Hello,

We equip furniture test laboratories and need a gantry that tests beds and mattresses vertically to EN 1725, with an operator's console beside it. We expect to sell 20 a year.

It must press with up to 1400 N, held within 5%, and drop the standard's 25 kg impactor freely through 180 mm. The standard fixes the impactor: a 200 mm face with 300 mm spherical radius and 12 mm edge radius, 17 kg (±0.1) above its springs, 6.9 N/mm, 1040 N preload and 60 mm stroke. Test points lie along 1.4 m of the bed's length; across the bed, we move the bed by hand. Beds are up to 2.0 m long, their feet at most 1.8 m apart overall, and their tops 250 to 550 mm above the floor. Both motions should reach 80 mm/s. Plan for a million presses.

The laboratories are indoors, with textile dust. We may not drill their floors. Ceilings are 2.7 m high, and the machine must roll through a door 1.0 m wide and 2.0 m high, the console separately. Keep the total under 600 kg. There is one single-phase 220 V, 16 A socket, with 1700 W available, and often no compressed air. If power fails or someone presses the stop, nothing may come down.

We aim for a build cost of 16,000 euros. Our contract maker is a general machine builder: it welds, turns, mills, prints, cuts and bends sheet, and paints, and it buys castings, mouldings, extrusions, rubber and standard components from regular suppliers.

Please send us a design we can review.

Regards,
Laboratory equipment purchasing

## Design

**What the bed does to the machine**

Pressing down on a bed pushes the gantry up. With the ram 810 mm from mid-span and the legs at ±1180 mm, the near leg takes (810 + 1180)/2360 = 84% of the thrust: 1180 N at 1400 N.

The fall is the second case. After 180 mm the impactor moves at √(2 × 9.81 × 0.18) = 1.88 m/s and carries 44 J. A fall that meets no bed must also end safely. On a bed's edge I take the resultant 50 mm off the head's centre.

**One travelling ram over the bed**

The bed moves sideways by hand, so one carriage along the bridge is enough. A vertical ram on it serves both tests.

| Choice | Taken | Alternative | Why it loses |
|---|---|---|---|
| Ram drive | servo and ball screw | air cylinder: 1400 N at 6 bar needs 2330 mm², so a 63 mm bore | often no compressed air |
| Bridge guides | two 40 mm shafts held at their ends | profile rails on a full-length bed | needs a straight seat over 2.1 m, for accuracy that force control doesn't use |
| Frame | bolted aluminium profile | welded steel, machined afterwards | a welding fixture and a long machining set-up for 20 a year |
| Holding down | solid 40 mm steel bases | floor anchors | drilling is forbidden |

The cost aim settles the frame and the guides.

**Keeping the legs on the floor**

Each base is 360 × 830 × 40 mm and weighs 0.36 × 0.83 × 0.04 × 7850 = 94 kg. I estimate 2.7 kN of dead weight on the near leg, so it lifts at 2.7/0.84 = 3.2 kN. Bases 10 mm thick would be 70 kg lighter each, and the leg would then lift at about 2.4 kN. That is the ram drive's own force limit, so I keep the thick ones. The mass limit rules out adding much more.

**Rails that may spring**

At 1400 N each rail takes 700 N over 2084 mm between supports. Mid-span deflection lies between 1.3 mm with fixed ends and 5.0 mm with free ends. Bending stress is at most 700 × 2084/4/6283 = 58 MPa. A fall caught by the cushions brings (5200 + 85 × 9.81)/2 = 3000 N on each, or 250 MPa, to be checked against the shaft's yield. Because the rails spring, the controller holds force, read from a 5 kN load cell, and not position.

**The two screw axes**

Both axes use a 750 W servo motor, a 5:1 reducer and a 25 × 10 ball screw. Speed is 3000/5/60 × 10 = 100 mm/s. Rated thrust is 2π × 2.39 × 5 × 0.95 × 0.9/0.010 = 6400 N.

- **Lift:** 1400 N needs 0.52 N·m at the motor, against 2.39 available. The drive is limited to 2400 N on the bed, under half the cell's range.
- **Travel:** about 110 kg accelerated at 1 m/s² needs 110 N plus friction. The drive is limited to 200 N at the head.

That is more motor than the forces need, but it gives both axes one set of spares. An angular contact pair takes each screw's thrust at the motor end, and the far bearing floats.

The lift nut sits in the carriage, so screw, motor and two 30 mm rods rise together. Long flanged ball bushes guide the rods. A spring-applied brake holds the ram, because a ball screw runs back.

**Holding, dropping and catching 25 kg**

For every test the head hangs from a 400 N permanent magnet under the load cell. Its weight is 245 N. Pressing closes the same joint, so the cell reads the thrust too; the weight that it reads beforehand proves that the head is held.

A sprung 12 mm pin enters a socket in the rear drop rod with 1 mm clearance. For a fall, a solenoid draws the unloaded pin, then current in the magnet's coil cancels its pull. The front 20 mm rod runs in two ball bushes and alone guides the fall. In the fall, the rear rod runs loose in an acetal bush and only stops rotation.

The head can drop 403 mm: 180 mm of fall and 223 mm of sinking. With no bed, two 135 mm rubber cushions take about 25 × 9.81 × 0.46 = 113 J, at an estimated 5.2 kN. That needs 403 + 57 = 460 mm under the face, but over a 250 mm bed it starts at 430 mm and, without the bed, would strike the floor. The cushions must become more than 30 mm taller.

Two springs of 3.45 N/mm, compressed from 359 to 208 mm, give 2 × 3.45 × 151 = 1042 N. At 1400 N they yield at most (1400 − 1042)/6.9 = 52 of their 60 mm, so the face doesn't bottom. A tie bar brings the upper body to 17 kg.

**Materials and processes**

| Pieces | Material | Process and what it asks |
|---|---|---|
| Bases | S235 | flame-cut, drilled and tapped in a jig |
| Posts, chords, rungs, uprights | 6063-T6 profile, 80 × 40 | sawn square; end screws use its two ports |
| Knees, foot struts | 6061-T6 | mitred from flat bar |
| End, carriage and top plates, crosshead | S235 | laser-cut; fitted seats bored afterwards |
| Rail supports, drive housing, guide blocks | 6061-T6 | milled and bored |
| Bearing blocks, yoke, tie bar | S235 | milled and bored |
| Rails, ram, drop and spring rods | hardened shaft steel | cut to length, ends machined; latch sockets milled through the hard skin |
| Impactor disc, striking plate | S235 | turned; rod and spring seats made on the mill |
| Guide tubes, caps, stem, face plug | 11SMnPb30 | turned |
| Test pads | 6061-T6 | turned or milled |
| Panels, tray, console shell | DC01 | laser-cut, bent where needed; console welded |
| Cushions and ram stops | rubber | cut from tube |

Motors, reducers, couplings, screws, ball bushes, load cell, magnet, solenoid, levelling castors and switchgear are bought.

**Cables and the stop circuit**

Two trunks cross the floor from the console to sockets on the right leg. Cables then follow a riser and a rear tray, an energy chain of 125 mm radius to the carriage, and a hanging loop to the ram. The stop button drops the drives' contactor, both brakes and the supply that latch solenoid and magnet coil share. Without current the magnet holds.

**Building and servicing**

1. Legs go onto their bases, then trusses, cross members and end plates.
2. Rails, travel screw and carriage follow, with dowels setting the rail supports and bearing blocks.
3. The ram is built through the carriage, and the weighed impactor goes in from below.
4. Cables and console come last.

To reach the load cell's screw, two M10 screws come out. They alone carry crosshead and head, so the head must first stand on blocks, high enough to keep its rods in the carriage plate, with the ram lowered until the magnet rests on it. With the screws out and the ram's loom clip open, the drive lifts the ram off the crosshead. Before impact tests the tool stem is unscrewed, and the face plug is screwed in its place with a two-pin spanner. Otherwise the plug lies in the narrow pad's socket.

**Check against the brief**

- **1400 N:** met; no leg lifts at either end of travel. The 5% tolerance is to be tested.
- **25 kg, 180 mm fall:** met by geometry; friction in the fall is to be tested.
- **Impactor data:** spring rate, preload, stroke and face met, but for two 4 mm spanner holes in the face. With the stem merely unscrewed, the middle of the sphere would have a 56 mm recess, 5.3 mm deep, and an M16 hole, so for impact tests a screw-in plug completes it. A plug only 1.3 mm deep would have a knife-thin rim; the seat lies 5.3 mm above the pole, which leaves the rim 4 mm thick. The plug weighs 0.11 kg and counts in the 25 kg. The 17 kg ±0.1 must be weighed.
- **1.4 m of test points:** met, 1.6 m between switches.
- **Bed length and feet:** met, 2280 mm between posts and 2000 mm between bases.
- **Bed tops, 250 to 550 mm:** met; falls work up to about 605 mm. A 250 mm bed may sink only about 110 mm at full force under the round pad, and 90 mm under the narrow one; soft, low beds are to be tested, and any that sink further need a longer tool stem.
- **80 mm/s:** met, 100 mm/s on both axes.
- **A million presses:** taking the screw's 29 kN as its dynamic rating, (29/1.4)³ gives 8.9 × 10⁹ turns, against 1.24 × 10⁸ for a million full 620 mm strokes down and up. Each full press takes the impactor springs from about 600 to 800 MPa in shear, so their fatigue life must be worked out. The rest is to be tested.
- **Textile dust:** the nuts have wipers and the bushes seals, but the rails are open; to be tested. The console's air slots still need filters.
- **Ceiling:** met, 2385 mm with the ram up.
- **Door:** met, about 860 mm wide over the castors and 1775 mm high with the ram at its lower switch and the head up on its magnet, clear of the floor.
- **No drilling, no air:** met.
- **600 kg:** not yet shown; without the fence named below I estimate 500 to 570 kg, too near the limit to call, so the first machine is to be weighed. A fence round bed and gantry may well weigh more than the 30 kg then left, so the total with it is still open.
- **220 V, 1700 W:** met; pressing at full speed delivers 140 W, and the 24 V supply gives at most 240 W.
- **Nothing comes down:** missed for a fall that has begun, which no stop catches; whether the buyer allows that has still to be asked. Otherwise brakes, pin and magnet hold ram and head. Under the cushions' 5.2 kN the lift brake needs 5200 × 0.010/(2π × 5) = 1.7 N·m, plus the ram's share; its torque is still to be specified. While the pin is drawn the magnet holds the head alone, and a plain electromagnet would drop it in a power cut; this one is permanent, and only current from the solenoid's supply releases it. It is 55 mm wide, because the spring rods' caps would strike one wider than the 60 mm tie bar as they rise. The ram stands still while the magnet holds the head alone, so 400 N, 400/245 = 1.6 times the head's weight, is enough; whether the magnet holds that on the plated tie bar is to be checked. A free-standing fence, with its gate switch in the stop circuit and the console outside it, must keep people away from the falling head, at extra cost. Its distance from the head, the room to move the bed across inside it, its mass and its price have to be worked out.
- **16,000 euros:** not costed; the bolted frame and end-held rails serve it. Machine and fence must be priced before release.

Weak spots: 200 N sideways on the parked head could put about 1900 N on a ball bush of the front drop rod, rated 882 N, so the carriage must travel with the head clear of the bed, and the controller must block it otherwise. A full thrust 50 mm off the face's centre puts 1400 × 50/82 = 850 N on each of these bushes, close to that rating, and one at the rim would overload them; edge tests use the narrow pad, centred on the edge with its 80 mm side across it. The stem's cross hole alone would hold the pad a quarter turn off, so the stem also has a groove there, 9 mm wide and 2 mm deep, in which the pad's screw clamps at any angle.

The model that follows doesn't have the fence, which holds up its release because people could be hurt.

design.py (build123d, millimetres) builds the pieces and their assembly, and ends with product, the parts list, where each made piece names the folder of its shop programs. Its other words: bodies: what moves as one, the first standing still; joins: how the copies of a body hold; joints: a tree, each at 0 in the pose drawn; stops: copies that meet at the end of a range; couples: gears, screws, belts and cables; followers: pushed along until they touch; springs: their two ends; cables: drawn only; order: each copy with the way it comes from, and how far; show: about six seconds of the product at work; yearly: how many are made in a year; spec: the ratings, loads, sizes and flows of such a product; drives: what moves each axis; tools: tool points with their payload; unit: two parts of one bought reducer or screw. Part 1 of 4:

FILE: design.py
"""Bed vertical load tester to EN 1725: a bolted aluminium gantry with a travelling carriage, a screw-driven ram
a sprung 25 kg drop impactor and an operator's console."""

import math
from contextlib import contextmanager

from build123d import *


# ---------------------------------------------------------------- frame
BAR_W, BAR_T = 80, 40  # every frame member
BAR_WALL, PORT, PORT_BOSS, PORT_TAP = 5, 20, 18, 28  # wall, screw ports off the middle, their bosses and thread depth
LEG_X, FRAME_Y, FRAME_TOP = 1180, 280, 1280
BASE_W, BASE_L, BASE_T, BASE_TOP, BASE_CORNER, BASE_EDGE = 360, 830, 40, 135, 12, 4
LOWER_CHORD_Z, RUNG_Z, UPRIGHT_X, CROSS_X = 1070, (310, 690, 1070), 430, 1060
KNEE_LEG, KNEE_BOLTS = 303, (215, 255)  # long side, and bolts from the corner
STRUT_RISE, STRUT_ANGLE, STRUT_BOLT_Z, STRUT_BOLT_Y, STRUT_SEAT = 155, 50, 120, 101, 15
CASTOR_X, CASTOR_Y, CASTOR_BOLTS = 124, 360, (82, 50)
WHEEL_D, WHEEL_Y, WHEEL_Z, FOOT_D, FOOT_Y = 56, 32, 34, 62, -38
SHEET, PANEL_FLANGE, PANEL_SCREW, PANEL_GAP = 2, 24, 12, 1
END_IN, END_OUT, END_T, END_SINK, END_CABLE = 1042, 1215, 15, 8.5, (-1170, -110)
CAP_T = 3
NUT_PLATE_L, NUT_PLATE_T, FRAME_EARTH = 110, 10, 1090  # under the rail supports; the frame's earth screw

SIDE_Y = FRAME_Y - BAR_T / 2  # middle of posts and chords
INNER_X, INNER_Y, OUTER_X = LEG_X - BAR_W / 2, FRAME_Y - BAR_T, LEG_X + BAR_W / 2
POST_TOP, TOP_CHORD_Z, KNEE_Z = FRAME_TOP - BAR_W, FRAME_TOP - BAR_W / 2, LOWER_CHORD_Z - BAR_W / 2
UPRIGHT_L = POST_TOP - LOWER_CHORD_Z - BAR_W / 2
DECK = FRAME_TOP + END_T  # top of the end plates
FIELDS = list(zip((BASE_TOP, *(z + BAR_T / 2 for z in RUNG_Z)), (*(z - BAR_T / 2 for z in RUNG_Z), FRAME_TOP)))  # of the leg panels
PANEL_SCREWS, NUT_NOTCH = (44, 260, 260, 110), (20, 16)  # screws apart in each field, and the notch round a strut's nut

# ---------------------------------------------------------------- travel axis
TRAVEL = 810  # to the buffers; the end switches trip 10 before them
RAIL_D, RAIL_Y, RAIL_Z = 40, 148, 1372
SUPPORT_L, SUPPORT_W, SUPPORT_H, SUPPORT_FOOT, SUPPORT_FOOT_T, SUPPORT_BOLTS, SUPPORT_SLIT, SUPPORT_CLAMP, SUPPORT_SINK = 36, 56, 115, 102, 14, 82, 2, 29, 12
BUFFER_D, BUFFER_T = 56, 12
BUSH_X, BUSH_H, BUSH_BOLTS = 175, 40, (60, 80)  # housed ball bush SC40
CARRIAGE_L, CARRIAGE_W, CARRIAGE_T, CARRIAGE_SINK = 470, 400, 25, 11
X_SCREW_Y, X_SCREW_Z, X_SHOULDER, X_THREAD = -236, 1355, -1058, 2112
BLOCK_W, BLOCK_H, BLOCK_BOLTS, FIXED_L, FLOAT_L = 72, 96, 59, 34, 20
DOWEL_D, DOWEL_L, FOOT_DOWELS, BRACKET_DOWELS, FLOAT_PLAY = 6, 20, 30, 38, 2  # rail supports, bearing blocks and motor bracket each stand on two dowels
COVER_D, COVER_T, COVER_SPIGOT, COVER_PCD = 64, 4, 1.5, 56
BRACKET_W, BRACKET_H, BRACKET_T, BRACKET_ANGLE, GUSSET_T, BRACKET_CORNER, BRACKET_BOLTS = 88, 102, 12, 26, 8, 9, (13, 33)
HOUSING_L, HOUSING_FRONT, HOUSING_BACK, HOUSING_UNDER, HOUSING_BOLTS, HOUSING_BOLT_Y = 88, 30, 64, 34, 50, -187  # of the travel nut
SWITCH_X, SWITCH_Z, SWITCH_T, SWITCH_W, SWITCH_HOLES, SWITCH_END, LEVER_L, LEVER_SWING = 1026, 1372, 25, 28, ((-9, -22), (9, -48)), 69, 52, 70  # set so low that the carriage plate's edge meets the roller, without a cam
STAND_L, STAND_W, STAND_H, STAND_BOLTS = 58, 40, 66, (26, 46)

RAIL_H, SCREW_H = RAIL_Z - DECK, X_SCREW_Z - DECK
CARRIAGE_Z = RAIL_Z + BUSH_H
CARRIAGE_TOP = CARRIAGE_Z + CARRIAGE_T
STAND_X = SWITCH_X + SWITCH_T / 2

# ---------------------------------------------------------------- screw drive of both axes, from the screw's shoulder toward the motor
SCREW_D, LEAD, RATIO, MOTOR_NM, MOTOR_PEAK, MOTOR_RPM = 25, 10, 5, 2.39, 7.16, 3000
JOURNAL, THRUST_D, THRUST_W, RING_D, LIP_D, LIP_T = 20, 47, 14, 30, 40, 4  # 7204 pair and the lips that hold it
SHIM_BORE, SHIM_T = 37, 0.5  # DIN 988, chosen on fitting so that the outer rings are nipped by 0.05
FLOAT_D, FLOAT_W, FLOAT_RING, FOOT_JOURNAL, CLIP_T = 42, 12, 27, 16, 1.2  # 6004
SPACER_D, SPACER_BORE, SPACER_L, LOCK_T, DRIVE_END, DRIVE_END_L, KEY_W, KEY_L, COUPLING_L = 28, 20.2, 7.4, 9.6, 17, 17, 5, 14, 34
NUT_D, NUT_L, NUT_FLANGE, NUT_FLAT, NUT_FLANGE_T, NUT_PCD = 40, 85, 62, 48, 12, 51  # DIN 69051 nut
GEAR_AT, GEAR_W, GEAR_L, GEAR_PILOT, GEAR_SHAFT, GEAR_PCD, GEAR_SEAT = 84, 70, 52, 50, 16, 70, 40
MOTOR_W, MOTOR_L, MOTOR_D, MOTOR_CAP, MOTOR_FLANGE_T, MOTOR_PILOT, MOTOR_PCD, MOTOR_SHAFT, MOTOR_SHAFT_L = 80, 135, 76, 45, 10, 70, 90, 19, 35  # 80-frame servo flange
MOTOR_SOCKETS = ((13, 56, 23, 60), (-16, 52, 12, 32))  # power and encoder: x, y, thread, length of the plug
ELBOW_Z, PLUG_SEAT, PLUG_THREAD = 112, 96, 9  # the sockets are angled toward the flange

LOCK_AT = 2 * THRUST_W + SPACER_L
DRIVE_END_AT = LOCK_AT + LOCK_T
PLUG_Z = GEAR_AT + GEAR_L + PLUG_SEAT
NUT_BOLTS = [(NUT_PCD / 2 * math.cos(math.radians(a)), NUT_PCD / 2 * math.sin(math.radians(a))) for a in (0, 45, 135, 180, 225, 315)]

# ---------------------------------------------------------------- ram
LIFT_DOWN, LIFT_UP = 150, 470
STOP_D, STOP_BORE, LIFT_BUFFER_D, LIFT_BUFFER_BORE = 54, 42, 44, 29.5  # the sleeves that end the lift above and below
ROD_D, ROD_X, ROD_SEAT, ROD_SINK = 30, 90, 3, 6
GUIDE_D, GUIDE_L, GUIDE_FLANGE, GUIDE_FLANGE_T, GUIDE_PCD = 45, 123, 74, 10, 60  # long flanged ball bush LMF30L
PLATE_T, TOP_Z, TOP_L, TOP_W, TOP_CORNER = 15, 1640, 240, 88, 8
DRIVE_L, DRIVE_BOLTS, DRIVE_EDGES = 110, (84, 62), (5, 10)
CROSSHEAD_Z, CROSSHEAD_L, CROSSHEAD_CORNER = 685, 216, 40
SLIDE_W, SLIDE_T, SLIDE_H, SLIDE_BOLTS, SLIDE_SINK = 52, 50, 100, (36, 34), 7  # blocks of the drop rods
YOKE_T, YOKE_RELIEF, YOKE_SEAT = 40, 18, 8
CELL_H, CELL_W, CELL_T, BUTTON_D, BUTTON_IN, BUTTON_STUD = 76, 51, 25, 30, 12, 28  # 5 kN S-beam cell with M12 ends
MAGNET_Z, MAGNET_D, MAGNET_H, MAGNET_STUD, MAGNET_LEAD, MAGNET_HOLD = 631, 55, 36, 10, 19, 400  # the impactor hangs on the cell by this magnet
CONDUIT, CONDUIT_D, CONDUIT_WALL, CONDUIT_Z, EAR_R = (-8, 110), 25, 1.5, 815, 21
PAD_X, PAD_Y, PAD_L, PAD_W, PAD_H, PAD_BOLTS, PAD_SINK, LOW_SWITCH_X = 182, -10, 56, 54, 58, 38, 30, 152  # the lower limit switch trips at 20 degrees, 9 before the buffers
SENSOR_X, SENSOR_Y, SENSOR_Z, SENSOR_L, SENSOR_GAP, BRACE_T, BRACE_W, BRACE_BOLTS = -55, 70, 1300, 55, 2, 5, 32, (18, 38)  # upper limit sensor
LATCH_Z, LATCH_D, LATCH_L, LATCH_TAP, LATCH_STROKE, NOTCH_D, NOTCH_DEEP, RAMP_L = 750, 12, 24, 10, 5, 14, 4, 20
LATCH_BUSH, LATCH_BUSH_L = 14, 15  # a pin that carries the impactor needs 85 N in this bush, so the solenoid can draw it only unloaded
SOLENOID_D, SOLENOID_BOLTS, SOLENOID_NOSE, SOLENOID_L, SOLENOID_PULL = 50, 64, 24, 74, 25

CROSSHEAD_TOP = CROSSHEAD_Z + PLATE_T
YOKE_Z = CROSSHEAD_TOP + SLIDE_H
YOKE_TOP = YOKE_Z + YOKE_T
Z_SHOULDER = TOP_Z + LIP_T
Z_THREAD = Z_SHOULDER - YOKE_TOP
ROD_L = TOP_Z - CROSSHEAD_TOP + 2 * ROD_SEAT
DRIVE_H = Z_SHOULDER + GEAR_AT - TOP_Z - PLATE_T
STOP_L, LIFT_BUFFER_L = CARRIAGE_Z - YOKE_TOP - LIFT_UP, TOP_Z - CARRIAGE_TOP - LIFT_DOWN
CONDUIT_L = TOP_Z + PLATE_T - CONDUIT_Z
SENSOR_FACE = -SLIDE_W / 2 - SENSOR_GAP

# ---------------------------------------------------------------- impactor
# EN 1725: 25 kg in all, of which 17 kg lie above the springs; the face plug is counted, the stem is not
DROP_D, DROP_Y, DROP_TOP = 20, 60, 1155
BALL_BUSH = {16: (28, 37), 20: (32, 42)}  # shaft: outside and length of the linear ball bushes LM16 and LM20
SLEEVE_D, SLEEVE_WALL, SLEEVE_L, BUSH_ROOM = 30, 2, 40, 0.6  # between the two ball bushes of the front rod, which alone guide the fall; and the end room over them
DROP_BUSH, DROP_BUSH_L, DROP_PLAY, DROP_HOLE = 24, 25, 0.4, 24  # the rear rod runs loose, and only keeps the impactor from turning
ROD_CAP_D, ROD_CAP_T, CUSHION_T, WEDGE_T = 44, 6, 135, 2  # the cushions take the 113 J of a fall that meets no bed in 57 mm, at 5.2 kN
TIE_W, TIE_L, TIE_H, TIE_SEAT, SET_Z, SET_FLAT = 60, 180, 38, 32, 14, 1  # the tie bar brings the body to its 17 kg
HEAD_D, DISC_Z, DISC_T, DISC_POCKET, DISC_EDGE = 200, 335, 35, 10, 2
FACE_Z, FACE_T, FACE_POCKET, FACE_SPHERE, FACE_EDGE, FACE_FLAT, FACE_RIM = 105, 35, 3, 300, 12, 56, 4  # EN 1725 face: 200 across, R300, edge R12
SPRING_X, SPRING_D, SPRING_WIRE, SPRING_COILS, SPRING_FREE, SPRING_STROKE = 54, 48, 4.8, 19.5, 359, 60  # 2 x 3.45 N/mm, 1040 N preload
PLUNGER_D, PILOT_L, STUD_L, TOMMY_Z = 16, 4, 12, 6  # rods inside the springs
TUBE_D, TUBE_SPIGOT, TUBE_BORE, TUBE_MOUTH, TUBE_SUNK = 37, 34, 18, 10, 0.5  # their guide tubes; the tommy holes stay in the mouth, below the balls
STEM_D, STEM_Z, STEM_COLLAR, STEM_HOLE, STEM_STUD, STEM_TAP, STEM_GROOVE = 36, 37, 20, 14, 16, 18, (9, 2)  # the groove's width and depth
LOAD_PAD_T, LOAD_BOSS_D, LOAD_BOSS_H, SOCKET_DEEP, EDGE_PAD = 32, 64, 30, 28, (80, 200, 40)  # pads that go on the stem

DISC_TOP = DISC_Z + DISC_T
DROP_FOOT = DISC_TOP + TIE_H - TIE_SEAT
DROP_L = DROP_TOP - DROP_FOOT
DROP_DOWN, DROP_UP = DROP_TOP - YOKE_TOP - CUSHION_T, MAGNET_Z - DISC_TOP - TIE_H
HANG = LATCH_Z - DROP_FOOT - (NOTCH_D - LATCH_D) / 2  # along the latch rod, the socket in which the impactor is parked
LATCH_SOCKETS = ((HANG, NOTCH_D, NOTCH_DEEP), (LATCH_Z - DROP_FOOT - DROP_UP, NOTCH_D, NOTCH_DEEP))  # to park; and the safety catch, clear of the pin while the magnet holds
SET_SOCKET = (SET_Z, 7, SET_FLAT)
SPRING_Z = FACE_Z + FACE_T - FACE_POCKET
SPRING_L = DISC_Z + DISC_POCKET - SPRING_Z
PLUNGER_L = DISC_TOP - SPRING_Z + PILOT_L
TUBE_Z = SPRING_Z + SPRING_STROKE  # the tubes' ends stop the springs' stroke
TUBE_STEP, TUBE_L = SPRING_L - SPRING_STROKE, DISC_TOP - TUBE_SUNK - TUBE_Z
UPPER_BUSH_Z = CROSSHEAD_TOP + BALL_BUSH[DROP_D][1] + SLEEVE_L  # it reaches into the yoke, and centres it
FLAT_RISE = FACE_RIM + FACE_SPHERE - math.sqrt(FACE_SPHERE**2 - (FACE_FLAT / 2) ** 2)  # of the seat of stem and face plug above the pole
STEM_L = FACE_Z + FLAT_RISE - STEM_Z
LATCH_TIP = DROP_D / 2 - NOTCH_DEEP
LATCH_SPRING = (0.8, 11, 7, 32, SLIDE_W / 2 + SOLENOID_NOSE - LATCH_TIP - LATCH_L)  # wire, outside, coils, free, fitted

# ---------------------------------------------------------------- cable ways
TRAY_L, TRAY_W, TRAY_LIP, TRAY_SCREWS, TRAY_CLAMPS = 2000, 130, 28, (-800, -300, 300, 800), (-930, 150, 900)
STILL_Y, CHAIN_Y = 314, 375  # lanes of the cables that lie still, and of those in the energy chain
CHAIN_R, CHAIN_W, CHAIN_H, CHAIN_INSIDE, CHAIN_END, CHAIN_CLAMP = 125, 54, 35, (38, 25), -75, 60
ANCHOR_L, ANCHOR_T, ANCHOR_BOLTS = 45, 4, 20  # the chain's end brackets
POWER_D, CONTROL_D, ENCODER_D, LEAD_D, THIN_D, TRUNK_D, MAINS_D = 10, 8, 6, 5, 4, 14, 9  # cables
LANES = {CONTROL_D: -12, ENCODER_D: -4, LEAD_D: 2.5, POWER_D: 11}  # where each lies in a clamp and in the chain
CLAMP_L, CLAMP_H, CLAMP_T, CLAMP_BOLTS, SQUEEZE = 58, 14, 12, 47, 0.4
LOOM_D, LOOM_BAND, LOOM_WALL, LOOM_SCREW, LOOM_SPACER = 18, 12, 2.5, 16, 35  # the P-clips between which the ram's loop hangs
ARM_LOOM, RAM_LOOM = (99, CARRIAGE_W / 2, 1325), (-11, DROP_Y + SLIDE_T / 2, 720)  # their screws
ARM_W, ARM_Z, ARM_END, ARM_BOLTS, GROMMET_D, GROMMET_BORE = 170, 1300, 410, 120, 22, 18.5
ARM_X, BOARD_AT, BOARD_L, BOARD_W, BOARD_BOLTS, BOARD_T, STANDOFF = 20, (-24, 305), 110, 60, (50, 100), 1.6, 8
BOARD_TERMINALS = {"control": (20, -24), "switch": (20, 3), "latch": (20, 20), "magnet": (20, 38), "sensor": (-20, 0)}
TRIM_T, TRIM_H = 1.5, 10  # guards the cables at the riser's mouth
LEAD_H, CLIP_L = STANDOFF + BOARD_T + 4, 10  # the board's leads above the arm, and their clips
HOOD_H, HOOD_W, HOOD_BOLTS = 34, 60, 150  # cover of the junction board
RISER_Z, RISER_L, RISER_WALL, RISER_SCREWS, RISER_ROWS = 340, 600, 4, (20, 560), (12, 23, 31)
SOCKETS = ((100, 60), (240, 73))  # height on the riser and length of the rectangular connectors: size 6 B for power, 10 B for signals
SOCKET_W, SOCKET_H, SOCKET_RIM, SOCKET_BOLTS, WINDOW_CORNER, HOOD_L = 43, 28, 4, (32, 10), 5, 65  # screws across, and beyond the length

TRAY_FLOOR = ARM_Z - 2 * CHAIN_R - CHAIN_H
TRAY_Z = TRAY_FLOOR - SHEET

# ---------------------------------------------------------------- console: front toward -y
CONSOLE_AT, CONSOLE_TURN, CONSOLE_W, CONSOLE_BACK, CONSOLE_H = (1605, -765), -45, 315, 132, 975
BODY_LINE = [(CONSOLE_BACK - SHEET, 0), (-133, 0), (-133, 515), (-113, 550)]
HEAD_LINE = [BODY_LINE[-1], (-160, 590), (-167, 615), (-167, 755), (-152, 795), (112, CONSOLE_H), (CONSOLE_BACK - SHEET, CONSOLE_H)]
FASCIA_W, FASCIA_FROM, FASCIA_TO, FASCIA_RIM, FASCIA_PITCH, FASCIA_OPENING = 290, 14, 290, 7, 60, (272, 246)  # along the slope
SCREEN_S, SCREEN, SCREEN_WINDOW, PANE_ROOM, SCREEN_HOLE, SCREEN_STUDS = 168, (182, 142), (160, 118), 1.5, (160, 120), (170, 130)
BUTTON_S, BUTTON_X, ISOLATOR_X, ISOLATOR_BOLTS, STOP_AT, PANEL_HOLE = 64, (-17, 23, 63, 103), -88, 36, (-115, 250), 22.3
DOOR_W, DOOR_H, DOOR_Z, DOOR_LIP, DOOR_SEAM, DOOR_OPEN, OPENING, LOCK_Y = 286, 840, 535, 15, 0.3, 60, (262, 820), 112
HINGE_D, HINGE_L, HINGE_Z = 12, 30, (230, 840)
GLAND_Z, GLANDS = 75, ((-88, 20), (-50, 25), (-10, 25))  # mains, power, signals
PLUG_AT = (GLANDS[0][0], 18, 220)  # the mains plug lies behind the console
GLAND_SIZES, CLINCH_HOLE, STUD_FLANGE_T = {20: (25, 27), 25: (30, 30)}, 5.4, 0.8  # spanner and height; an M4 clinch nut's hole; earth studs
BUTTON_DEEP, ISOLATOR_DEEP, SCREEN_DEEP, WIRING_LANES = 52, 43, 32, (-290, -95, 75, 310)
MOUNT_Y, MOUNT_Z, MOUNT_W, MOUNT_H, MOUNT_T, MOUNT_LUG, MOUNT_BOLTS = -100, 440, 256, 620, 4, (48, 40), (238, 590)
DIN_L, DIN_Z, DIN_BOLTS, AMPLIFIER_X, AMPLIFIER_Z, AMPLIFIER_BOLTS, FILTER_X, FILTER_BOLTS = 240, (-10, -190), 228, (-75, -5), 195, 180, 70, 100

CONSOLE_IN = CONSOLE_W - 2 * SHEET
SLOPE = Plane((0, *HEAD_LINE[4]), (1, 0, 0), (0, HEAD_LINE[4][1] - HEAD_LINE[5][1], HEAD_LINE[5][0] - HEAD_LINE[4][0]))
FASCIA_SCREWS = [(k * FASCIA_PITCH, s) for k in range(-2, 3) for s in (FASCIA_FROM + FASCIA_RIM, FASCIA_TO - FASCIA_RIM)]

# ---------------------------------------------------------------- outlines of the bent pieces: the outer face in y and z, with the metal on its right
PANEL_LINE = [(-INNER_Y, -PANEL_FLANGE), (-INNER_Y, 0), (INNER_Y, 0), (INNER_Y, -PANEL_FLANGE)]
TRAY_LINE = [(TRAY_W, TRAY_LIP), (TRAY_W, 0), (0, 0), (0, LOWER_CHORD_Z - TRAY_Z + 12)]
ARM_LINE = [(ARM_END - CARRIAGE_W / 2, 0), (0, 0), (0, CARRIAGE_TOP - ARM_Z)]
BRACE_LINE = [(0, SENSOR_Z - CARRIAGE_Z - 15), (0, 0), (50, 0)]
HOOD_LINE = [(-HOOD_BOLTS / 2 - 8, 1), (-HOOD_BOLTS / 2 + 11, 1), (-HOOD_BOLTS / 2 + 11, HOOD_H), (HOOD_BOLTS / 2 - 11, HOOD_H), (HOOD_BOLTS / 2 - 11, 1), (HOOD_BOLTS / 2 + 8, 1)]

# ---------------------------------------------------------------- features
UP, DOWN, RIGHT, LEFT, BACK, FRONT = (0, 0, 1), (0, 0, -1), (1, 0, 0), (-1, 0, 0), (0, 1, 0), (0, -1, 0)
BOTH = (-1, 1)
ON, UNDER = (Align.CENTER, Align.CENTER, Align.MIN), (Align.CENTER, Align.CENTER, Align.MAX)
PITCH = {3: 0.5, 4: 0.7, 5: 0.8, 6: 1, 8: 1.25, 10: 1.5, 12: 1.75, 16: 2}
TAP_DRILL = {3: 2.5, 4: 3.3, 5: 4.2, 6: 5, 8: 6.8, 10: 8.5, 12: 10.2, 16: 14}
CLEARANCE = {3: 3.4, 4: 4.5, 5: 5.5, 6: 6.6, 8: 9, 10: 11, 12: 13.5}
COUNTERBORE = {5: 10, 6: 11, 8: 14, 10: 18, 12: 20}
LEAD_IN, PLAY, TIGHT, BOND, ROD_EDGE, ROD_TAP = 0.5, 0.05, 0.04, 0.03, 0.5, 28  # TIGHT: a press fit's interference; BOND: room for retaining compound
HOLE_TABLE = []  # every machined hole notes itself here, as on a drawing


def grid(a, b, x=0, y=0):
    return [(x + i * a / 2, y + j * b / 2) for i in BOTH for j in BOTH]


def square_on(pcd, x=0, y=0):
    return grid(pcd / math.sqrt(2), pcd / math.sqrt(2), x, y)


def level(points, z):
    return [(x, y, z) for x, y in points]


def cut_round(points, way, d, depth):
    """Round holes from points on a face that looks along way."""
    with Locations(*[Plane(p, z_dir=way) for p in points]):
        Cylinder(d / 2, depth, align=UNDER, mode=Mode.SUBTRACT)


def add_round(d, z0, z1, mode=Mode.ADD):
    with Locations((0, 0, min(z0, z1))):
        Cylinder(d / 2, abs(z1 - z0), align=ON, mode=mode)


def drilled(points, way, d, depth):
    cut_round(points, way, d, depth)
    HOLE_TABLE.append(dict(kind="drill", points=points, way=way, d=d, depth=depth))


def counterbored(points, way, m, depth, sink):
    cut_round(points, way, COUNTERBORE[m], sink)
    cut_round(points, way, CLEARANCE[m], depth)
    HOLE_TABLE.append(dict(kind="sink", points=points, way=way, d=COUNTERBORE[m], depth=sink))
    HOLE_TABLE.append(dict(kind="drill", points=points, way=way, d=CLEARANCE[m], depth=depth, start=sink))


def tapped(points, way, m, depth, through=False):
    cut_round(points, way, m, depth)
    if not through:
        cut_round(points, way, TAP_DRILL[m], depth + 3 * PITCH[m])
    HOLE_TABLE.append(dict(kind="tap", points=points, way=way, d=m, depth=depth, through=through))


def bored(points, way, d, depth, through=False, fit=True):
    """A bore with its lead-in; a fit is H7."""
    cut_round(points, way, d, depth)
    if d <= DOWEL_D and not through:
        cut_round(points, way, d - 0.2, depth + 1)  # room under the reamer
    with Locations(*[Plane(p, z_dir=way) for p in points]):
        Cone(d / 2, d / 2 + LEAD_IN, LEAD_IN, align=UNDER, mode=Mode.SUBTRACT)
    HOLE_TABLE.append(dict(kind="bore", points=points, way=way, d=d, depth=depth, through=through, fit=fit))


def revolved(points):
    """Half a section in radius and z."""
    with BuildSketch(Plane.XZ) as section:
        Polygon(*points, align=None)
    return section.sketch


def beside(points, by):
    """The line that runs by so much to the right of a line of points."""
    ways = [(Vector(*b) - Vector(*a)).normalized() for a, b in zip(points, points[1:])]
    rights = [Vector(w.Y, -w.X) for w in ways]
    moves = [(a + b) / (1 + a.dot(b)) for a, b in zip([rights[0], *rights], [*rights, rights[-1]])]
    return [(p[0] + by * m.X, p[1] + by * m.Y) for p, m in zip(points, moves)]


def folded(line, t):
    """Section of a sheet that is bent along line, with an inside radius of one thickness."""
    with BuildSketch(Plane.YZ) as section:
        with BuildLine():
            FilletPolyline(*beside(line, t / 2), radius=1.5 * t)
        trace(line_width=t)
    return section.sketch


def profile_section(plane=Plane.XY):
    """80 x 40 profile with closed faces and two M8 screw ports."""
    with BuildSketch() as voids:
        Rectangle(BAR_W - 2 * BAR_WALL, BAR_T - 2 * BAR_WALL)
        with GridLocations(2 * PORT, 0, 2, 1):
            Rectangle(BAR_WALL, BAR_T, mode=Mode.SUBTRACT)
            Rectangle(PORT_BOSS, PORT_BOSS, mode=Mode.SUBTRACT)
        fillet(voids.vertices(), 1)
    with BuildSketch(plane) as section:
        RectangleRounded(BAR_W, BAR_T, 2)
        add(voids.sketch, mode=Mode.SUBTRACT)
        with GridLocations(2 * PORT, 0, 2, 1):
            Circle(TAP_DRILL[8] / 2, mode=Mode.SUBTRACT)
    return section.sketch


ALONG_X, ALONG_Y = Plane((0, 0, 0), UP, RIGHT), Plane((0, 0, 0), UP, BACK)  # profiles on edge


# ================================================================ frame
def make_base_plate():
    """Solid steel: its weight holds the gantry down against the ram's thrust."""
    with BuildPart() as base:
        with BuildSketch():
            RectangleRounded(BASE_W, BASE_L, BASE_CORNER)
        extrude(amount=-BASE_T)
        chamfer(base.edges().group_by(Axis.Z)[-1], BASE_EDGE)
        drilled(level(grid(2 * PORT, 2 * SIDE_Y), 0), UP, CLEARANCE[8], BASE_T)
        tapped(level(grid(2 * PORT, 2 * (FRAME_Y + STRUT_BOLT_Y)), 0), UP, 8, 24)
        tapped([p for at in grid(2 * CASTOR_X, 2 * CASTOR_Y) for p in level(grid(*CASTOR_BOLTS, *at), -BASE_T)], DOWN, 6, 15)
    return base.part


def panel_screw_heights(field):
    middle = sum(FIELDS[field]) / 2
    return [middle + s * PANEL_SCREWS[field] / 2 for s in BOTH]


def make_post(out=1, riser=False):
    """Its -y face looks away from the leg; out is the side in x that looks away from the bridge."""
    length = POST_TOP - BASE_TOP
    bridge_bolts = [LOWER_CHORD_Z - PORT, LOWER_CHORD_Z + PORT, *(KNEE_Z - k for k in KNEE_BOLTS)]
    with BuildPart() as post:
        extrude(profile_section(), length, dir=UP)
        for z, way in ((0, DOWN), (length, UP)):
            tapped([(s * PORT, 0, z) for s in BOTH], way, 8, PORT_TAP)
        counterbored([(s * PORT, -BAR_T / 2, z - BASE_TOP) for z in RUNG_Z for s in BOTH], FRONT, 8, BAR_T, BAR_T - BAR_WALL)
        drilled([(s * PORT, -BAR_T / 2, STRUT_BOLT_Z) for s in BOTH], FRONT, CLEARANCE[8], BAR_T)
        counterbored([(out * BAR_W / 2, 0, z - BASE_TOP) for z in bridge_bolts], (out, 0, 0), 8, BAR_W, BAR_W - BAR_WALL)
        heights = [z for field in range(len(FIELDS)) for z in panel_screw_heights(field) if z < POST_TOP]
        tapped([(out * (BAR_W / 2 - PANEL_SCREW), BAR_T / 2, z - BASE_TOP) for z in heights], BACK, 5, BAR_WALL, through=True)
        if riser:
            tapped([(out * BAR_W / 2, 0, RISER_Z + z - BASE_TOP) for z in RISER_SCREWS], (out, 0, 0), 5, BAR_WALL, through=True)
    return post.part


def make_mirrored_post():
    return make_post(-1)


def make_riser_post():
    return make_post(-1, riser=True)


def make_top_chord():
    """Its -y face looks outward."""
    with BuildPart() as chord:
        extrude(profile_section(ALONG_X), OUTER_X - CAP_T, both=True)
        drilled([(s * LEG_X + p * PORT, 0, BAR_W / 2) for s in BOTH for p in BOTH], UP, CLEARANCE[8], BAR_W)
        counterbored([(s * UPRIGHT_X + p * PORT, 0, BAR_W / 2) for s in BOTH for p in BOTH], UP, 8, BAR_W, BAR_W - BAR_WALL)
        counterbored([(s * CROSS_X, -BAR_T / 2, p * PORT) for s in BOTH for p in BOTH], FRONT, 8, BAR_T, BAR_T - BAR_WALL)
        tapped([(s * (OUTER_X - PANEL_SCREW), BAR_T / 2, panel_screw_heights(3)[1] - TOP_CHORD_Z) for s in BOTH], BACK, 5, BAR_WALL, through=True)
    return chord.part


def make_lower_chord(tray=False):
    with BuildPart() as chord:
        extrude(profile_section(ALONG_X), INNER_X, both=True)
        for s in BOTH:
            tapped([(s * INNER_X, 0, p * PORT) for p in BOTH], (s, 0, 0), 8, PORT_TAP)
        counterbored([(s * (INNER_X - k), 0, BAR_W / 2) for s in BOTH for k in KNEE_BOLTS], UP, 8, BAR_W, BAR_W - BAR_WALL)
        counterbored([(s * UPRIGHT_X + p * PORT, 0, -BAR_W / 2) for s in BOTH for p in BOTH], DOWN, 8, BAR_W, BAR_W - BAR_WALL)
        if tray:
            tapped([(x, BAR_T / 2, 0) for x in TRAY_SCREWS], BACK, 5, BAR_WALL, through=True)
            tapped([(FRAME_EARTH, BAR_T / 2, 0)], BACK, 4, BAR_WALL, through=True)
    return chord.part


def make_tray_chord():
    return make_lower_chord(tray=True)


def make_rung(cross=False):
    with BuildPart() as rung:
        extrude(profile_section(ALONG_Y), INNER_Y, both=True)
        for s in BOTH:
            tapped([(0, s * INNER_Y, p * PORT) for p in BOTH], (0, s, 0), 8, PORT_TAP)
        if cross:
            drilled([(0, s * RAIL_Y + p * SUPPORT_BOLTS / 2, BAR_W / 2) for s in BOTH for p in BOTH], UP, CLEARANCE[8], BAR_W)
    return rung.part


def make_cross_member():
    return make_rung(cross=True)


def make_upright():
    with BuildPart() as upright:
        extrude(profile_section(), UPRIGHT_L, dir=UP)
        for z, way in ((0, DOWN), (UPRIGHT_L, UP)):
            tapped([(s * PORT, 0, z) for s in BOTH], way, 8, PORT_TAP)
    return upright.part


def make_knee_brace():
    """The origin is the corner between post and chord."""
    short = KNEE_LEG - BAR_W * math.sqrt(2)
    with BuildPart() as knee:
        with BuildSketch(Plane.XZ):
            Polygon((short, 0), (0, -short), (0, -KNEE_LEG), (KNEE_LEG, 0), align=None)
        extrude(amount=BAR_T / 2, both=True)
        tapped([(k, 0, 0) for k in KNEE_BOLTS], UP, 8, 24)
        tapped([(0, 0, -k) for k in KNEE_BOLTS], LEFT, 8, 24)
    return knee.part


def make_foot_strut():
    """The origin is the corner between post and base."""
    slope = math.radians(STRUT_ANGLE)
    run, rise = STRUT_RISE / math.tan(slope), STRUT_RISE - BAR_T / math.cos(slope)
    with BuildPart() as strut:
        with BuildSketch(Plane.YZ):
            Polygon((0, STRUT_RISE), (0, rise), (rise / math.tan(slope), 0), (run, 0), align=None)
        extrude(amount=BAR_W / 2, both=True)
        counterbored([(s * PORT, BAR_T, STRUT_BOLT_Z) for s in BOTH], BACK, 8, BAR_T, BAR_T - STRUT_SEAT)
        counterbored([(s * PORT, STRUT_BOLT_Y, BAR_T + 5) for s in BOTH], UP, 8, BAR_T + 5, BAR_T + 5 - STRUT_SEAT)
    return strut.part


def panel_height(field):
    return FIELDS[field][1] - FIELDS[field][0] - 2 * PANEL_GAP


def make_leg_panel(field=1):
    with BuildPart() as panel:
        extrude(folded(PANEL_LINE, SHEET), panel_height(field) / 2, both=True)
        cut_round([(s * PANEL_SCREWS[field] / 2, INNER_Y, -PANEL_SCREW) for s in BOTH], BACK, CLEARANCE[5], 2 * INNER_Y)
        if field == 0:
            with Locations((BASE_TOP + STRUT_BOLT_Z - sum(FIELDS[0]) / 2, 0, -PANEL_FLANGE)):
                Box(NUT_NOTCH[0], 2 * INNER_Y, NUT_NOTCH[1], align=ON, mode=Mode.SUBTRACT)
    return panel.part


def make_foot_panel():
    return make_leg_panel(0)


def make_top_panel():
    return make_leg_panel(3)


def under_bearing_block(side, apart=BLOCK_BOLTS):
    x = X_SHOULDER + LIP_T - FIXED_L / 2 if side < 0 else X_SHOULDER + X_THREAD + FLOAT_W / 2
    return [(x, X_SCREW_Y + s * apart / 2) for s in BOTH]


def deck_dowels(side):
    """They set the rails apart and put the screw's bearings and its motor in line."""
    supports = [(side * CROSS_X, s * RAIL_Y + p * FOOT_DOWELS / 2) for s in BOTH for p in BOTH]
    bracket = [(X_SHOULDER - GEAR_AT - BRACKET_DOWELS, X_SCREW_Y + s * FOOT_DOWELS / 2) for s in BOTH]
    return supports + under_bearing_block(side, FOOT_DOWELS) + (bracket if side < 0 else [])


def make_end_plate(side=1):
    """Its origin lies over the middle of the leg."""
    def here(points):
        return [(x - side * LEG_X, y, END_T) for x, y in points]
    with BuildPart() as plate:
        with BuildSketch():
            with Locations((side * ((END_IN + END_OUT) / 2 - LEG_X), 0)):
                RectangleRounded(END_OUT - END_IN, 2 * FRAME_Y, 3)
        extrude(amount=END_T)
        counterbored(here(grid(2 * PORT, 2 * SIDE_Y, side * LEG_X)), UP, 8, END_T, END_SINK)
        drilled(here([(side * CROSS_X, s * RAIL_Y + p * SUPPORT_BOLTS / 2) for s in BOTH for p in BOTH]), UP, CLEARANCE[8], END_T)
        tapped(here(under_bearing_block(side) + [(side * (STAND_X + x), 0) for x in STAND_BOLTS]), UP, 8, END_T, through=True)
        bored(here(deck_dowels(side)), UP, DOWEL_D, DOWEL_L / 2)
        if side < 0:
            tapped(here([(X_SHOULDER - GEAR_AT - x, X_SCREW_Y) for x in BRACKET_BOLTS]), UP, 8, END_T, through=True)
            cut_round(here([END_CABLE]), UP, GROMMET_D, END_T)
    return plate.part


def make_motor_end_plate():
    return make_end_plate(-1)


def make_end_cap():
    """Its barbed pegs grip in the screw ports."""
    core, barb = TAP_DRILL[8] / 2 - 0.5, TAP_DRILL[8] / 2 + 0.04  # the barbs are 0.6 larger until they are pushed in
    with BuildPart() as peg:
        revolve(revolved([(0, 0), (core, 0), *[(r, -z) for top in (2, 4, 6) for r, z in ((core, top), (barb, top), (barb, top + 1))], (core, -8), (0, -8)]))
    with BuildPart() as cap:
        with BuildSketch():
            RectangleRounded(BAR_W, BAR_T, 2)
        extrude(amount=CAP_T)
        with GridLocations(2 * PORT, 0, 2, 1):
            add(peg.part)
    return cap.part


def make_castor_frame():
    """Levelling castor: the wheel trails behind the swivel, the foot screws down in front of it."""
    axle = WHEEL_Z - BASE_TOP + BASE_T
    with BuildPart() as frame:
        with BuildSketch():
            RectangleRounded(CASTOR_BOLTS[0] + 18, CASTOR_BOLTS[1] + 18, 8)
            with Locations(*grid(*CASTOR_BOLTS)):
                Circle(CLEARANCE[6] / 2, mode=Mode.SUBTRACT)
        extrude(amount=-4)
        add_round(62, -16, -4)
        with BuildSketch(Plane.YZ):
            Polygon((FOOT_Y - 14, -16), (FOOT_Y - 14, -42), (WHEEL_Y - 8, axle - 12), (WHEEL_Y + 12, axle - 12), (WHEEL_Y + 12, axle + 8), (WHEEL_Y - 4, -16), align=None)
        extrude(amount=18, both=True)
        with Locations((0, WHEEL_Y, -22)):
            Box(28, 2 * (WHEEL_Y - FOOT_Y - 14), 80, align=UNDER, mode=Mode.SUBTRACT)
        with Locations(Plane((0, WHEEL_Y, axle), z_dir=RIGHT)):
            Cylinder(5, 42)
        cut_round([(0, FOOT_Y, -60)], DOWN, 12, 42)
    return frame.part


def make_castor_wheel():
    with BuildPart() as wheel:
        Cylinder(WHEEL_D / 2, 27)
        fillet(wheel.edges().filter_by(GeomType.CIRCLE), 4)
        Hole(5.05)
    return wheel.part


def make_castor_foot():
    with BuildPart() as foot:
        revolve(revolved([(0, 0), (FOOT_D / 2, 0), (FOOT_D / 2, 6), (FOOT_D / 2 - 5, 10), (10, 15), (10, 26), (6, 26), (6, 72), (0, 72)]))
    return foot.part


# ================================================================ travel axis
def chamfered_rod(d, length):
    return revolved([(0, 0), (d / 2 - ROD_EDGE, 0), (d / 2, ROD_EDGE), (d / 2, length - ROD_EDGE), (d / 2 - ROD_EDGE, length), (0, length)])


RAIL_L = 2 * CROSS_X + SUPPORT_L


def make_rail():
    with BuildPart() as rail:
        revolve(chamfered_rod(RAIL_D, RAIL_L))
    return rail.part


def support_outline():
    with BuildSketch(Plane.YZ) as outline:
        Rectangle(SUPPORT_FOOT, SUPPORT_FOOT_T, align=(Align.CENTER, Align.MIN))
        Rectangle(SUPPORT_W, SUPPORT_H, align=(Align.CENTER, Align.MIN))
        chamfer(outline.vertices().group_by(Axis.Y)[-1], 2)
        fillet([v for v in outline.vertices().group_by(Axis.Y)[1] if abs(v.X) < SUPPORT_FOOT / 2], 6.5)
    return outline.sketch


def make_rail_support():
    """A slit block, drawn shut on the rail by one screw."""
    with BuildPart() as support:
        extrude(support_outline(), SUPPORT_L / 2, both=True)
        bored([(SUPPORT_L / 2, 0, RAIL_H)], RIGHT, RAIL_D, SUPPORT_L, through=True)
        drilled([(0, s * SUPPORT_BOLTS / 2, 0) for s in BOTH], DOWN, CLEARANCE[8], SUPPORT_FOOT_T)
        bored([(0, s * FOOT_DOWELS / 2, 0) for s in BOTH], DOWN, DOWEL_D, DOWEL_L / 2)
        counterbored([(0, SUPPORT_W / 2, RAIL_H + SUPPORT_CLAMP)], BACK, 6, (SUPPORT_W - SUPPORT_SLIT) / 2, SUPPORT_SINK)
        tapped([(0, -SUPPORT_W / 2, RAIL_H + SUPPORT_CLAMP)], FRONT, 6, SUPPORT_W / 2, through=True)
        with Locations((0, 0, RAIL_H)):
            Box(SUPPORT_L, SUPPORT_SLIT, SUPPORT_H, align=ON, mode=Mode.SUBTRACT)
    return support.part


def make_nut_plate():
    """Spreads the pull of a rail support's bolts over both walls of the hollow cross member."""
    with BuildPart() as plate:
        with BuildSketch():
            RectangleRounded(BAR_T, NUT_PLATE_L, 3)
        extrude(amount=NUT_PLATE_T)
        tapped([(0, s * SUPPORT_BOLTS / 2, NUT_PLATE_T) for s in BOTH], UP, 8, NUT_PLATE_T, through=True)
    return plate.part


def make_rail_buffer():
    with BuildPart() as buffer:
        Cylinder(BUFFER_D / 2, BUFFER_T, align=ON)
        Hole(RAIL_D / 2 - 0.25)
    return buffer.part


def make_rail_bush():
    """Housed linear ball bush 40; its seat lies on z = 0 and the rail runs along x below it."""
    with BuildPart() as block:
        with BuildSketch(Plane.YZ):
            Polygon((51, 0), (-51, 0), (-51, -62), (-27, -62), (-21, -78), (21, -78), (27, -62), (51, -62), align=None)
        extrude(amount=45, both=True)
        for s in BOTH:
            cut_round([(s * 45, 0, -BUSH_H)], (s, 0, 0), 48, 5)
        cut_round([(45, 0, -BUSH_H)], RIGHT, RAIL_D + 0.04, 90)
        cut_round(level(grid(*BUSH_BOLTS), 0), UP, 8.7, 62)
        cut_round(level(grid(*BUSH_BOLTS), 0), UP, 10, 25)
    return block.part


def low_switch_holes():
    return [(LOW_SWITCH_X - z, PAD_Y + y) for y, z in SWITCH_HOLES]


def make_carriage_plate():
    top, rods = CARRIAGE_T, [(s * ROD_X, 0) for s in BOTH]
    with BuildPart() as plate:
        with BuildSketch():
            RectangleRounded(CARRIAGE_L, CARRIAGE_W, 3)
        extrude(amount=top)
        counterbored([p for at in grid(2 * BUSH_X, 2 * RAIL_Y) for p in level(grid(*BUSH_BOLTS, *at), top)], UP, 10, top, CARRIAGE_SINK)
        counterbored([(s * HOUSING_BOLTS / 2, HOUSING_BOLT_Y, top) for s in BOTH], UP, 10, top, CARRIAGE_SINK)
        bored([(0, 0, top)], UP, NUT_D, top, through=True)
        tapped(level(NUT_BOLTS + [(PAD_X, PAD_Y + s * PAD_BOLTS / 2) for s in BOTH], top), UP, 6, 16)
        bored(level(rods, top), UP, GUIDE_FLANGE + 1, GUIDE_FLANGE_T, fit=False)
        bored(level(rods, top - GUIDE_FLANGE_T), UP, GUIDE_D, top - GUIDE_FLANGE_T, through=True)
        tapped([p for at in rods for p in level(square_on(GUIDE_PCD, *at), top - GUIDE_FLANGE_T)], UP, 6, top - GUIDE_FLANGE_T, through=True)
        bored([(0, s * DROP_Y, top) for s in BOTH], UP, ROD_CAP_D + 6, top, through=True, fit=False)  # the drop rods and their cushions rise through these
        bored([(*CONDUIT, top)], UP, CONDUIT_D + 5, top, through=True, fit=False)
        tapped([(SENSOR_X - x, SENSOR_Y, 0) for x in BRACE_BOLTS], DOWN, 5, 12)
        tapped([(ARM_X + s * ARM_BOLTS / 2, CARRIAGE_W / 2, top / 2) for s in BOTH], BACK, 6, 16)
    return plate.part


def make_nut_housing():
    """The origin lies on the screw."""
    top = CARRIAGE_Z - X_SCREW_Z
    with BuildPart() as housing:
        with Locations((0, -HOUSING_FRONT, -HOUSING_UNDER)):
            Box(HOUSING_L, HOUSING_FRONT + HOUSING_BACK, HOUSING_UNDER + top, align=(Align.CENTER, Align.MIN, Align.MIN))
        bored([(-HOUSING_L / 2, 0, 0)], LEFT, NUT_D, HOUSING_L, through=True)
        tapped([(-HOUSING_L / 2, y, z) for z, y in NUT_BOLTS], LEFT, 6, 16)
        tapped([(s * HOUSING_BOLTS / 2, HOUSING_BOLT_Y - X_SCREW_Y, top) for s in BOTH], UP, 10, 25)
    return housing.part


def make_fixed_block():
    """Holds the angular contact pair; z runs along the screw from its shoulder, x points up."""
    face = FIXED_L - LIP_T
    with BuildPart() as block:
        with Locations((-SCREW_H, 0, -LIP_T)):
            Box(BLOCK_H, BLOCK_W, FIXED_L, align=(Align.MIN, Align.CENTER, Align.MIN))
        bored([(0, 0, face)], UP, THRUST_D, face)
        bored([(0, 0, 0)], UP, LIP_D, LIP_T, through=True, fit=False)
        tapped(level(square_on(COVER_PCD), face), UP, 4, 11)
        drilled([(BLOCK_H - SCREW_H, s * BLOCK_BOLTS / 2, face - FIXED_L / 2) for s in BOTH], RIGHT, CLEARANCE[8], BLOCK_H)
        bored([(-SCREW_H, s * FOOT_DOWELS / 2, face - FIXED_L / 2) for s in BOTH], LEFT, DOWEL_D, DOWEL_L / 2)
    return block.part


def make_floating_block():
    """The outer ring is free to slide in it as the screw warms."""
    floor = -FLOAT_W / 2 - FLOAT_PLAY
    with BuildPart() as block:
        with Locations((-SCREW_H, 0, 0)):
            Box(BLOCK_H, BLOCK_W, FLOAT_L, align=(Align.MIN, Align.CENTER, Align.CENTER))
        bored([(0, 0, FLOAT_L / 2)], UP, FLOAT_D, FLOAT_L / 2 - floor)
        bored([(0, 0, floor)], UP, FLOAT_D - 6, FLOAT_L / 2 + floor, through=True, fit=False)
        drilled([(BLOCK_H - SCREW_H, s * BLOCK_BOLTS / 2, 0) for s in BOTH], RIGHT, CLEARANCE[8], BLOCK_H)
        bored([(-SCREW_H, s * FOOT_DOWELS / 2, 0) for s in BOTH], LEFT, DOWEL_D, DOWEL_L / 2)
    return block.part


COVER_OUT = [(THRUST_D / 2 - PLAY - LEAD_IN, -COVER_SPIGOT), (THRUST_D / 2 - PLAY, LEAD_IN - COVER_SPIGOT), (THRUST_D / 2 - PLAY, 0), (COVER_D / 2, 0), (COVER_D / 2, COVER_T)]
COVER_IN = [(LIP_D / 2, -COVER_SPIGOT), (LIP_D / 2, 0), (SPACER_D / 2 + 0.5, 0), (SPACER_D / 2 + 0.5, COVER_T)]


def make_bearing_cover():
    with BuildPart() as cover:
        revolve(revolved(COVER_OUT + COVER_IN[::-1]))
        drilled(level(square_on(COVER_PCD), COVER_T), UP, CLEARANCE[4], COVER_T)
    return cover.part


def make_bearing_spacer():
    with BuildPart() as spacer:
        Cylinder(SPACER_D / 2, SPACER_L, align=ON)
        Hole(SPACER_BORE / 2)
    return spacer.part


BRACKET_REACH = BRACKET_H * math.tan(math.radians(BRACKET_ANGLE))


def make_motor_bracket():
    """An upright with a foot and two gussets; z runs along the screw from the reducer's seat, x points up."""
    top = BRACKET_H - SCREW_H
    with BuildPart() as bracket:
        with BuildSketch(Plane.XZ):
            Polygon((-SCREW_H, -BRACKET_T), (top, -BRACKET_T), (top, 0), (-SCREW_H, BRACKET_REACH), align=None)
        extrude(amount=BRACKET_W / 2, both=True)
        with BuildSketch():
            with Locations((BRACKET_T - SCREW_H, 0)):
                RectangleRounded(2 * BRACKET_H, BRACKET_W - 2 * GUSSET_T, BRACKET_CORNER, align=(Align.MIN, Align.CENTER))
        extrude(amount=BRACKET_REACH, mode=Mode.SUBTRACT)
        bored([(0, 0, 0)], UP, GEAR_PILOT, BRACKET_T, through=True)
        tapped(level(square_on(GEAR_PCD), -BRACKET_T), DOWN, 5, BRACKET_T, through=True)
        drilled([(-SCREW_H, 0, z) for z in BRACKET_BOLTS], LEFT, CLEARANCE[8], BRACKET_T)
        bored([(-SCREW_H, s * FOOT_DOWELS / 2, BRACKET_DOWELS) for s in BOTH], LEFT, DOWEL_D, BRACKET_T, through=True)
    return bracket.part


def make_switch_stand():
    """The switch sits on the face x = 0; the holes serve both ends of the bridge."""
    with BuildPart() as stand:
        Box(STAND_L, STAND_W, STAND_H, align=(Align.MIN, Align.CENTER, Align.MIN))
        drilled([(x, 0, STAND_H) for x in STAND_BOLTS], UP, CLEARANCE[8], STAND_H)
        tapped([(0, s * y, SWITCH_Z + z - DECK) for y, z in SWITCH_HOLES for s in BOTH], LEFT, 4, 12)
    return stand.part


def make_switch_pad():
    with BuildPart() as pad:
        Box(PAD_L, PAD_W, PAD_H, align=ON)
        counterbored([(0, s * PAD_BOLTS / 2, PAD_H) for s in BOTH], UP, 6, PAD_H, PAD_SINK)
        tapped([(x - PAD_X, y - PAD_Y, PAD_H) for x, y in low_switch_holes()], UP, 4, 12)
    return pad.part


def make_limit_switch():
    """The origin is the lever's pivot."""
    with BuildPart() as switch:
        with Locations((0, 0, -12)):
            Box(SWITCH_T, SWITCH_W, 45, align=UNDER)
        fillet(switch.edges().filter_by(Axis.X), 2)
        Box(SWITCH_T - 5, SWITCH_W - 4, 24)
        add_round(16, -SWITCH_END, -57)  # cable gland
        cut_round([(SWITCH_T / 2, y, z) for y, z in SWITCH_HOLES], RIGHT, CLEARANCE[4], SWITCH_T)
        cut_round([(0, 2 - SWITCH_W / 2, 0)], FRONT, 6.1, 16)
    return switch.part


def make_switch_lever():
    with BuildPart() as lever:
        with BuildSketch(Plane.XZ.offset(SWITCH_W / 2 + 2)):
            Circle(7)
            Rectangle(8, LEVER_L, align=(Align.CENTER, Align.MIN))
        extrude(amount=4)
        with Locations(Plane((0, -SWITCH_W / 2 - 2, 0), z_dir=BACK)):
            Cylinder(3, 20, align=ON)
        with Locations(Plane((0, -SWITCH_W / 2 - 5, LEVER_L), z_dir=FRONT)):
            Cylinder(9, 7, align=ON)
    return lever.part


# ================================================================ screw drive
def make_ball_screw(thread):
    foot, r, j, e = -thread - FOOT_JOURNAL, SCREW_D / 2, JOURNAL / 2, DRIVE_END / 2
    groove, end = -thread - FLOAT_W, DRIVE_END_AT + DRIVE_END_L
    with BuildPart() as screw:
        revolve(revolved([(0, foot), (j - LEAD_IN, foot), (j, foot + LEAD_IN), (j, groove - 1.3), (j - 0.5, groove - 1.3), (j - 0.5, groove), (j, groove), (j, -thread), (r, -thread), (r, 0), (j, 0),
                          (j, DRIVE_END_AT - LEAD_IN), (j - LEAD_IN, DRIVE_END_AT), (e, DRIVE_END_AT), (e, end - LEAD_IN), (e - LEAD_IN, end), (0, end)]))
        with BuildSketch(Plane.YZ.offset(e - 3)):
            with Locations((0, end - DRIVE_END_L / 2)):
                SlotOverall(KEY_L, KEY_W, rotation=90)
        extrude(amount=KEY_W, mode=Mode.SUBTRACT)
    return screw.part


def make_travel_screw():
    return make_ball_screw(X_THREAD)


def make_lift_screw():
    return make_ball_screw(Z_THREAD)

def make_ball_nut():
    """The flange's seat lies on z = 0."""
    with BuildPart() as nut:
        Cylinder(NUT_FLANGE / 2, NUT_FLANGE_T, align=ON)
        Box(NUT_FLANGE, NUT_FLAT, NUT_FLANGE_T, align=ON, mode=Mode.INTERSECT)
        add_round(NUT_D, NUT_FLANGE_T - NUT_L, 0)
        chamfer(nut.edges().sort_by(Axis.Z)[0], 0.8)
        cut_round(level(NUT_BOLTS, NUT_FLANGE_T), UP, CLEARANCE[6], NUT_FLANGE_T)
        cut_round([(0, 0, NUT_FLANGE_T)], UP, SCREW_D, NUT_L)
        cut_round([(0, 0, NUT_FLANGE_T)], UP, 32, 1)  # wiper
        cut_round([(0, -NUT_FLAT / 2, NUT_FLANGE_T / 2)], FRONT, 5, 8)  # grease port
    return nut.part


def make_ring(bore, outside, width):
    with BuildPart() as ring:
        Cylinder(outside / 2, width, align=ON)
        Hole(bore / 2)
    return ring.part


def make_outer_ring(bore, outside, width):
    """With its balls and shields, which lie a little under the faces."""
    a, b, c = bore / 2 + PLAY, outside / 2 - 4, outside / 2
    with BuildPart() as ring:
        revolve(revolved([(a, 0.3), (b, 0.3), (b, 0), (c, 0), (c, width), (b, width), (b, width - 0.3), (a, width - 0.3)]))
    return ring.part


def make_wrapped_bush(bore, outside, length):
    with BuildPart() as bush:
        Cylinder(outside / 2, length, align=ON)
        chamfer(bush.edges().filter_by(GeomType.CIRCLE), 0.4)
        Hole(bore / 2 + 0.02)
    return bush.part


def make_lock_nut():
    with BuildPart() as nut:
        add(make_ring(JOURNAL, 32, LOCK_T))
        with PolarLocations(16, 4):
            Box(4, 4, LOCK_T, align=ON, mode=Mode.SUBTRACT)
    return nut.part


def make_circlip():
    with BuildPart() as clip:
        with BuildSketch():
            Circle(12)
            with Locations((11.5, 0)):
                Rectangle(4, 9)
            Circle(JOURNAL / 2 - 0.5, mode=Mode.SUBTRACT)
            Rectangle(20, 2, align=(Align.MIN, Align.CENTER), mode=Mode.SUBTRACT)
        extrude(amount=CLIP_T)
    return clip.part


def make_key():
    with BuildPart() as key:
        with BuildSketch(Plane.YZ):
            SlotOverall(KEY_L, KEY_W, rotation=90)
        extrude(amount=KEY_W)
    return key.part


def make_coupling():
    """Disc coupling with two keyed clamp hubs."""
    with BuildPart() as coupling:
        revolve(revolved([(DRIVE_END / 2, 0), (20, 0), (20, 13), (17, 13), (17, COUPLING_L - 13), (20, COUPLING_L - 13), (20, COUPLING_L), (GEAR_SHAFT / 2, COUPLING_L),
                          (GEAR_SHAFT / 2, DRIVE_END_L - 1), (DRIVE_END / 2, DRIVE_END_L - 1)]))
        Box(DRIVE_END / 2 + 2.3, KEY_W, COUPLING_L, align=(Align.MIN, Align.CENTER, Align.MIN), mode=Mode.SUBTRACT)
        with Locations((0, 0, 0), (0, 0, COUPLING_L - 13)):
            Box(20, 1.5, 13, align=(Align.MAX, Align.CENTER, Align.MIN), mode=Mode.SUBTRACT)
        cut_round([(-13.5, 20, z) for z in (6.5, COUPLING_L - 6.5)], BACK, 7.5, 13)  # heads of the clamp screws
    return coupling.part


def make_reducer_case():
    """The output face lies on z = 0; ring gear and planets lie in its room."""
    with BuildPart() as case:
        with BuildSketch() as body:
            Rectangle(GEAR_W, GEAR_W)
            chamfer(body.vertices(), 5)
        extrude(amount=GEAR_L - 8)
        with BuildSketch(Plane.XY.offset(GEAR_L - 8)):
            RectangleRounded(MOTOR_W, MOTOR_W, 6)
        extrude(amount=8)
        add_round(GEAR_PILOT - 0.02, -3, 0)
        for d, z0, z1 in ((25.1, -3, 6), (54, 6, 20), (32.1, 20, GEAR_L), (MOTOR_PILOT, GEAR_L - 3.2, GEAR_L)):
            add_round(d, z0, z1, Mode.SUBTRACT)
        cut_round(level(square_on(GEAR_PCD), GEAR_L), UP, CLEARANCE[5], GEAR_L)
        cut_round(level(square_on(GEAR_PCD), GEAR_L), UP, 9.5, GEAR_L - GEAR_SEAT)
        cut_round(level(square_on(MOTOR_PCD), GEAR_L), UP, 5, 12)
    return case.part


def make_reducer_output():
    with BuildPart() as carrier:
        for d, z0, z1 in ((GEAR_SHAFT, -20, -3), (25, -3, 6.1), (52, 6.1, 12)):
            add_round(d, z0, z1)
        with Locations((GEAR_SHAFT / 2 - 0.5, 0, -12)):
            Box(KEY_W, KEY_W, KEY_L)
    return carrier.part


def make_reducer_input():
    with BuildPart() as sun:
        for d, z0, z1 in ((12, 12.1, 14), (36, 14, 19.9), (32, 19.9, GEAR_L - 3.5)):
            add_round(d, z0, z1)
        add_round(MOTOR_SHAFT, GEAR_L - MOTOR_SHAFT_L, GEAR_L, Mode.SUBTRACT)
        with Locations((MOTOR_SHAFT / 2, 0, GEAR_L - 30)):
            Box(5.6, 6, 30, align=ON, mode=Mode.SUBTRACT)
    return sun.part
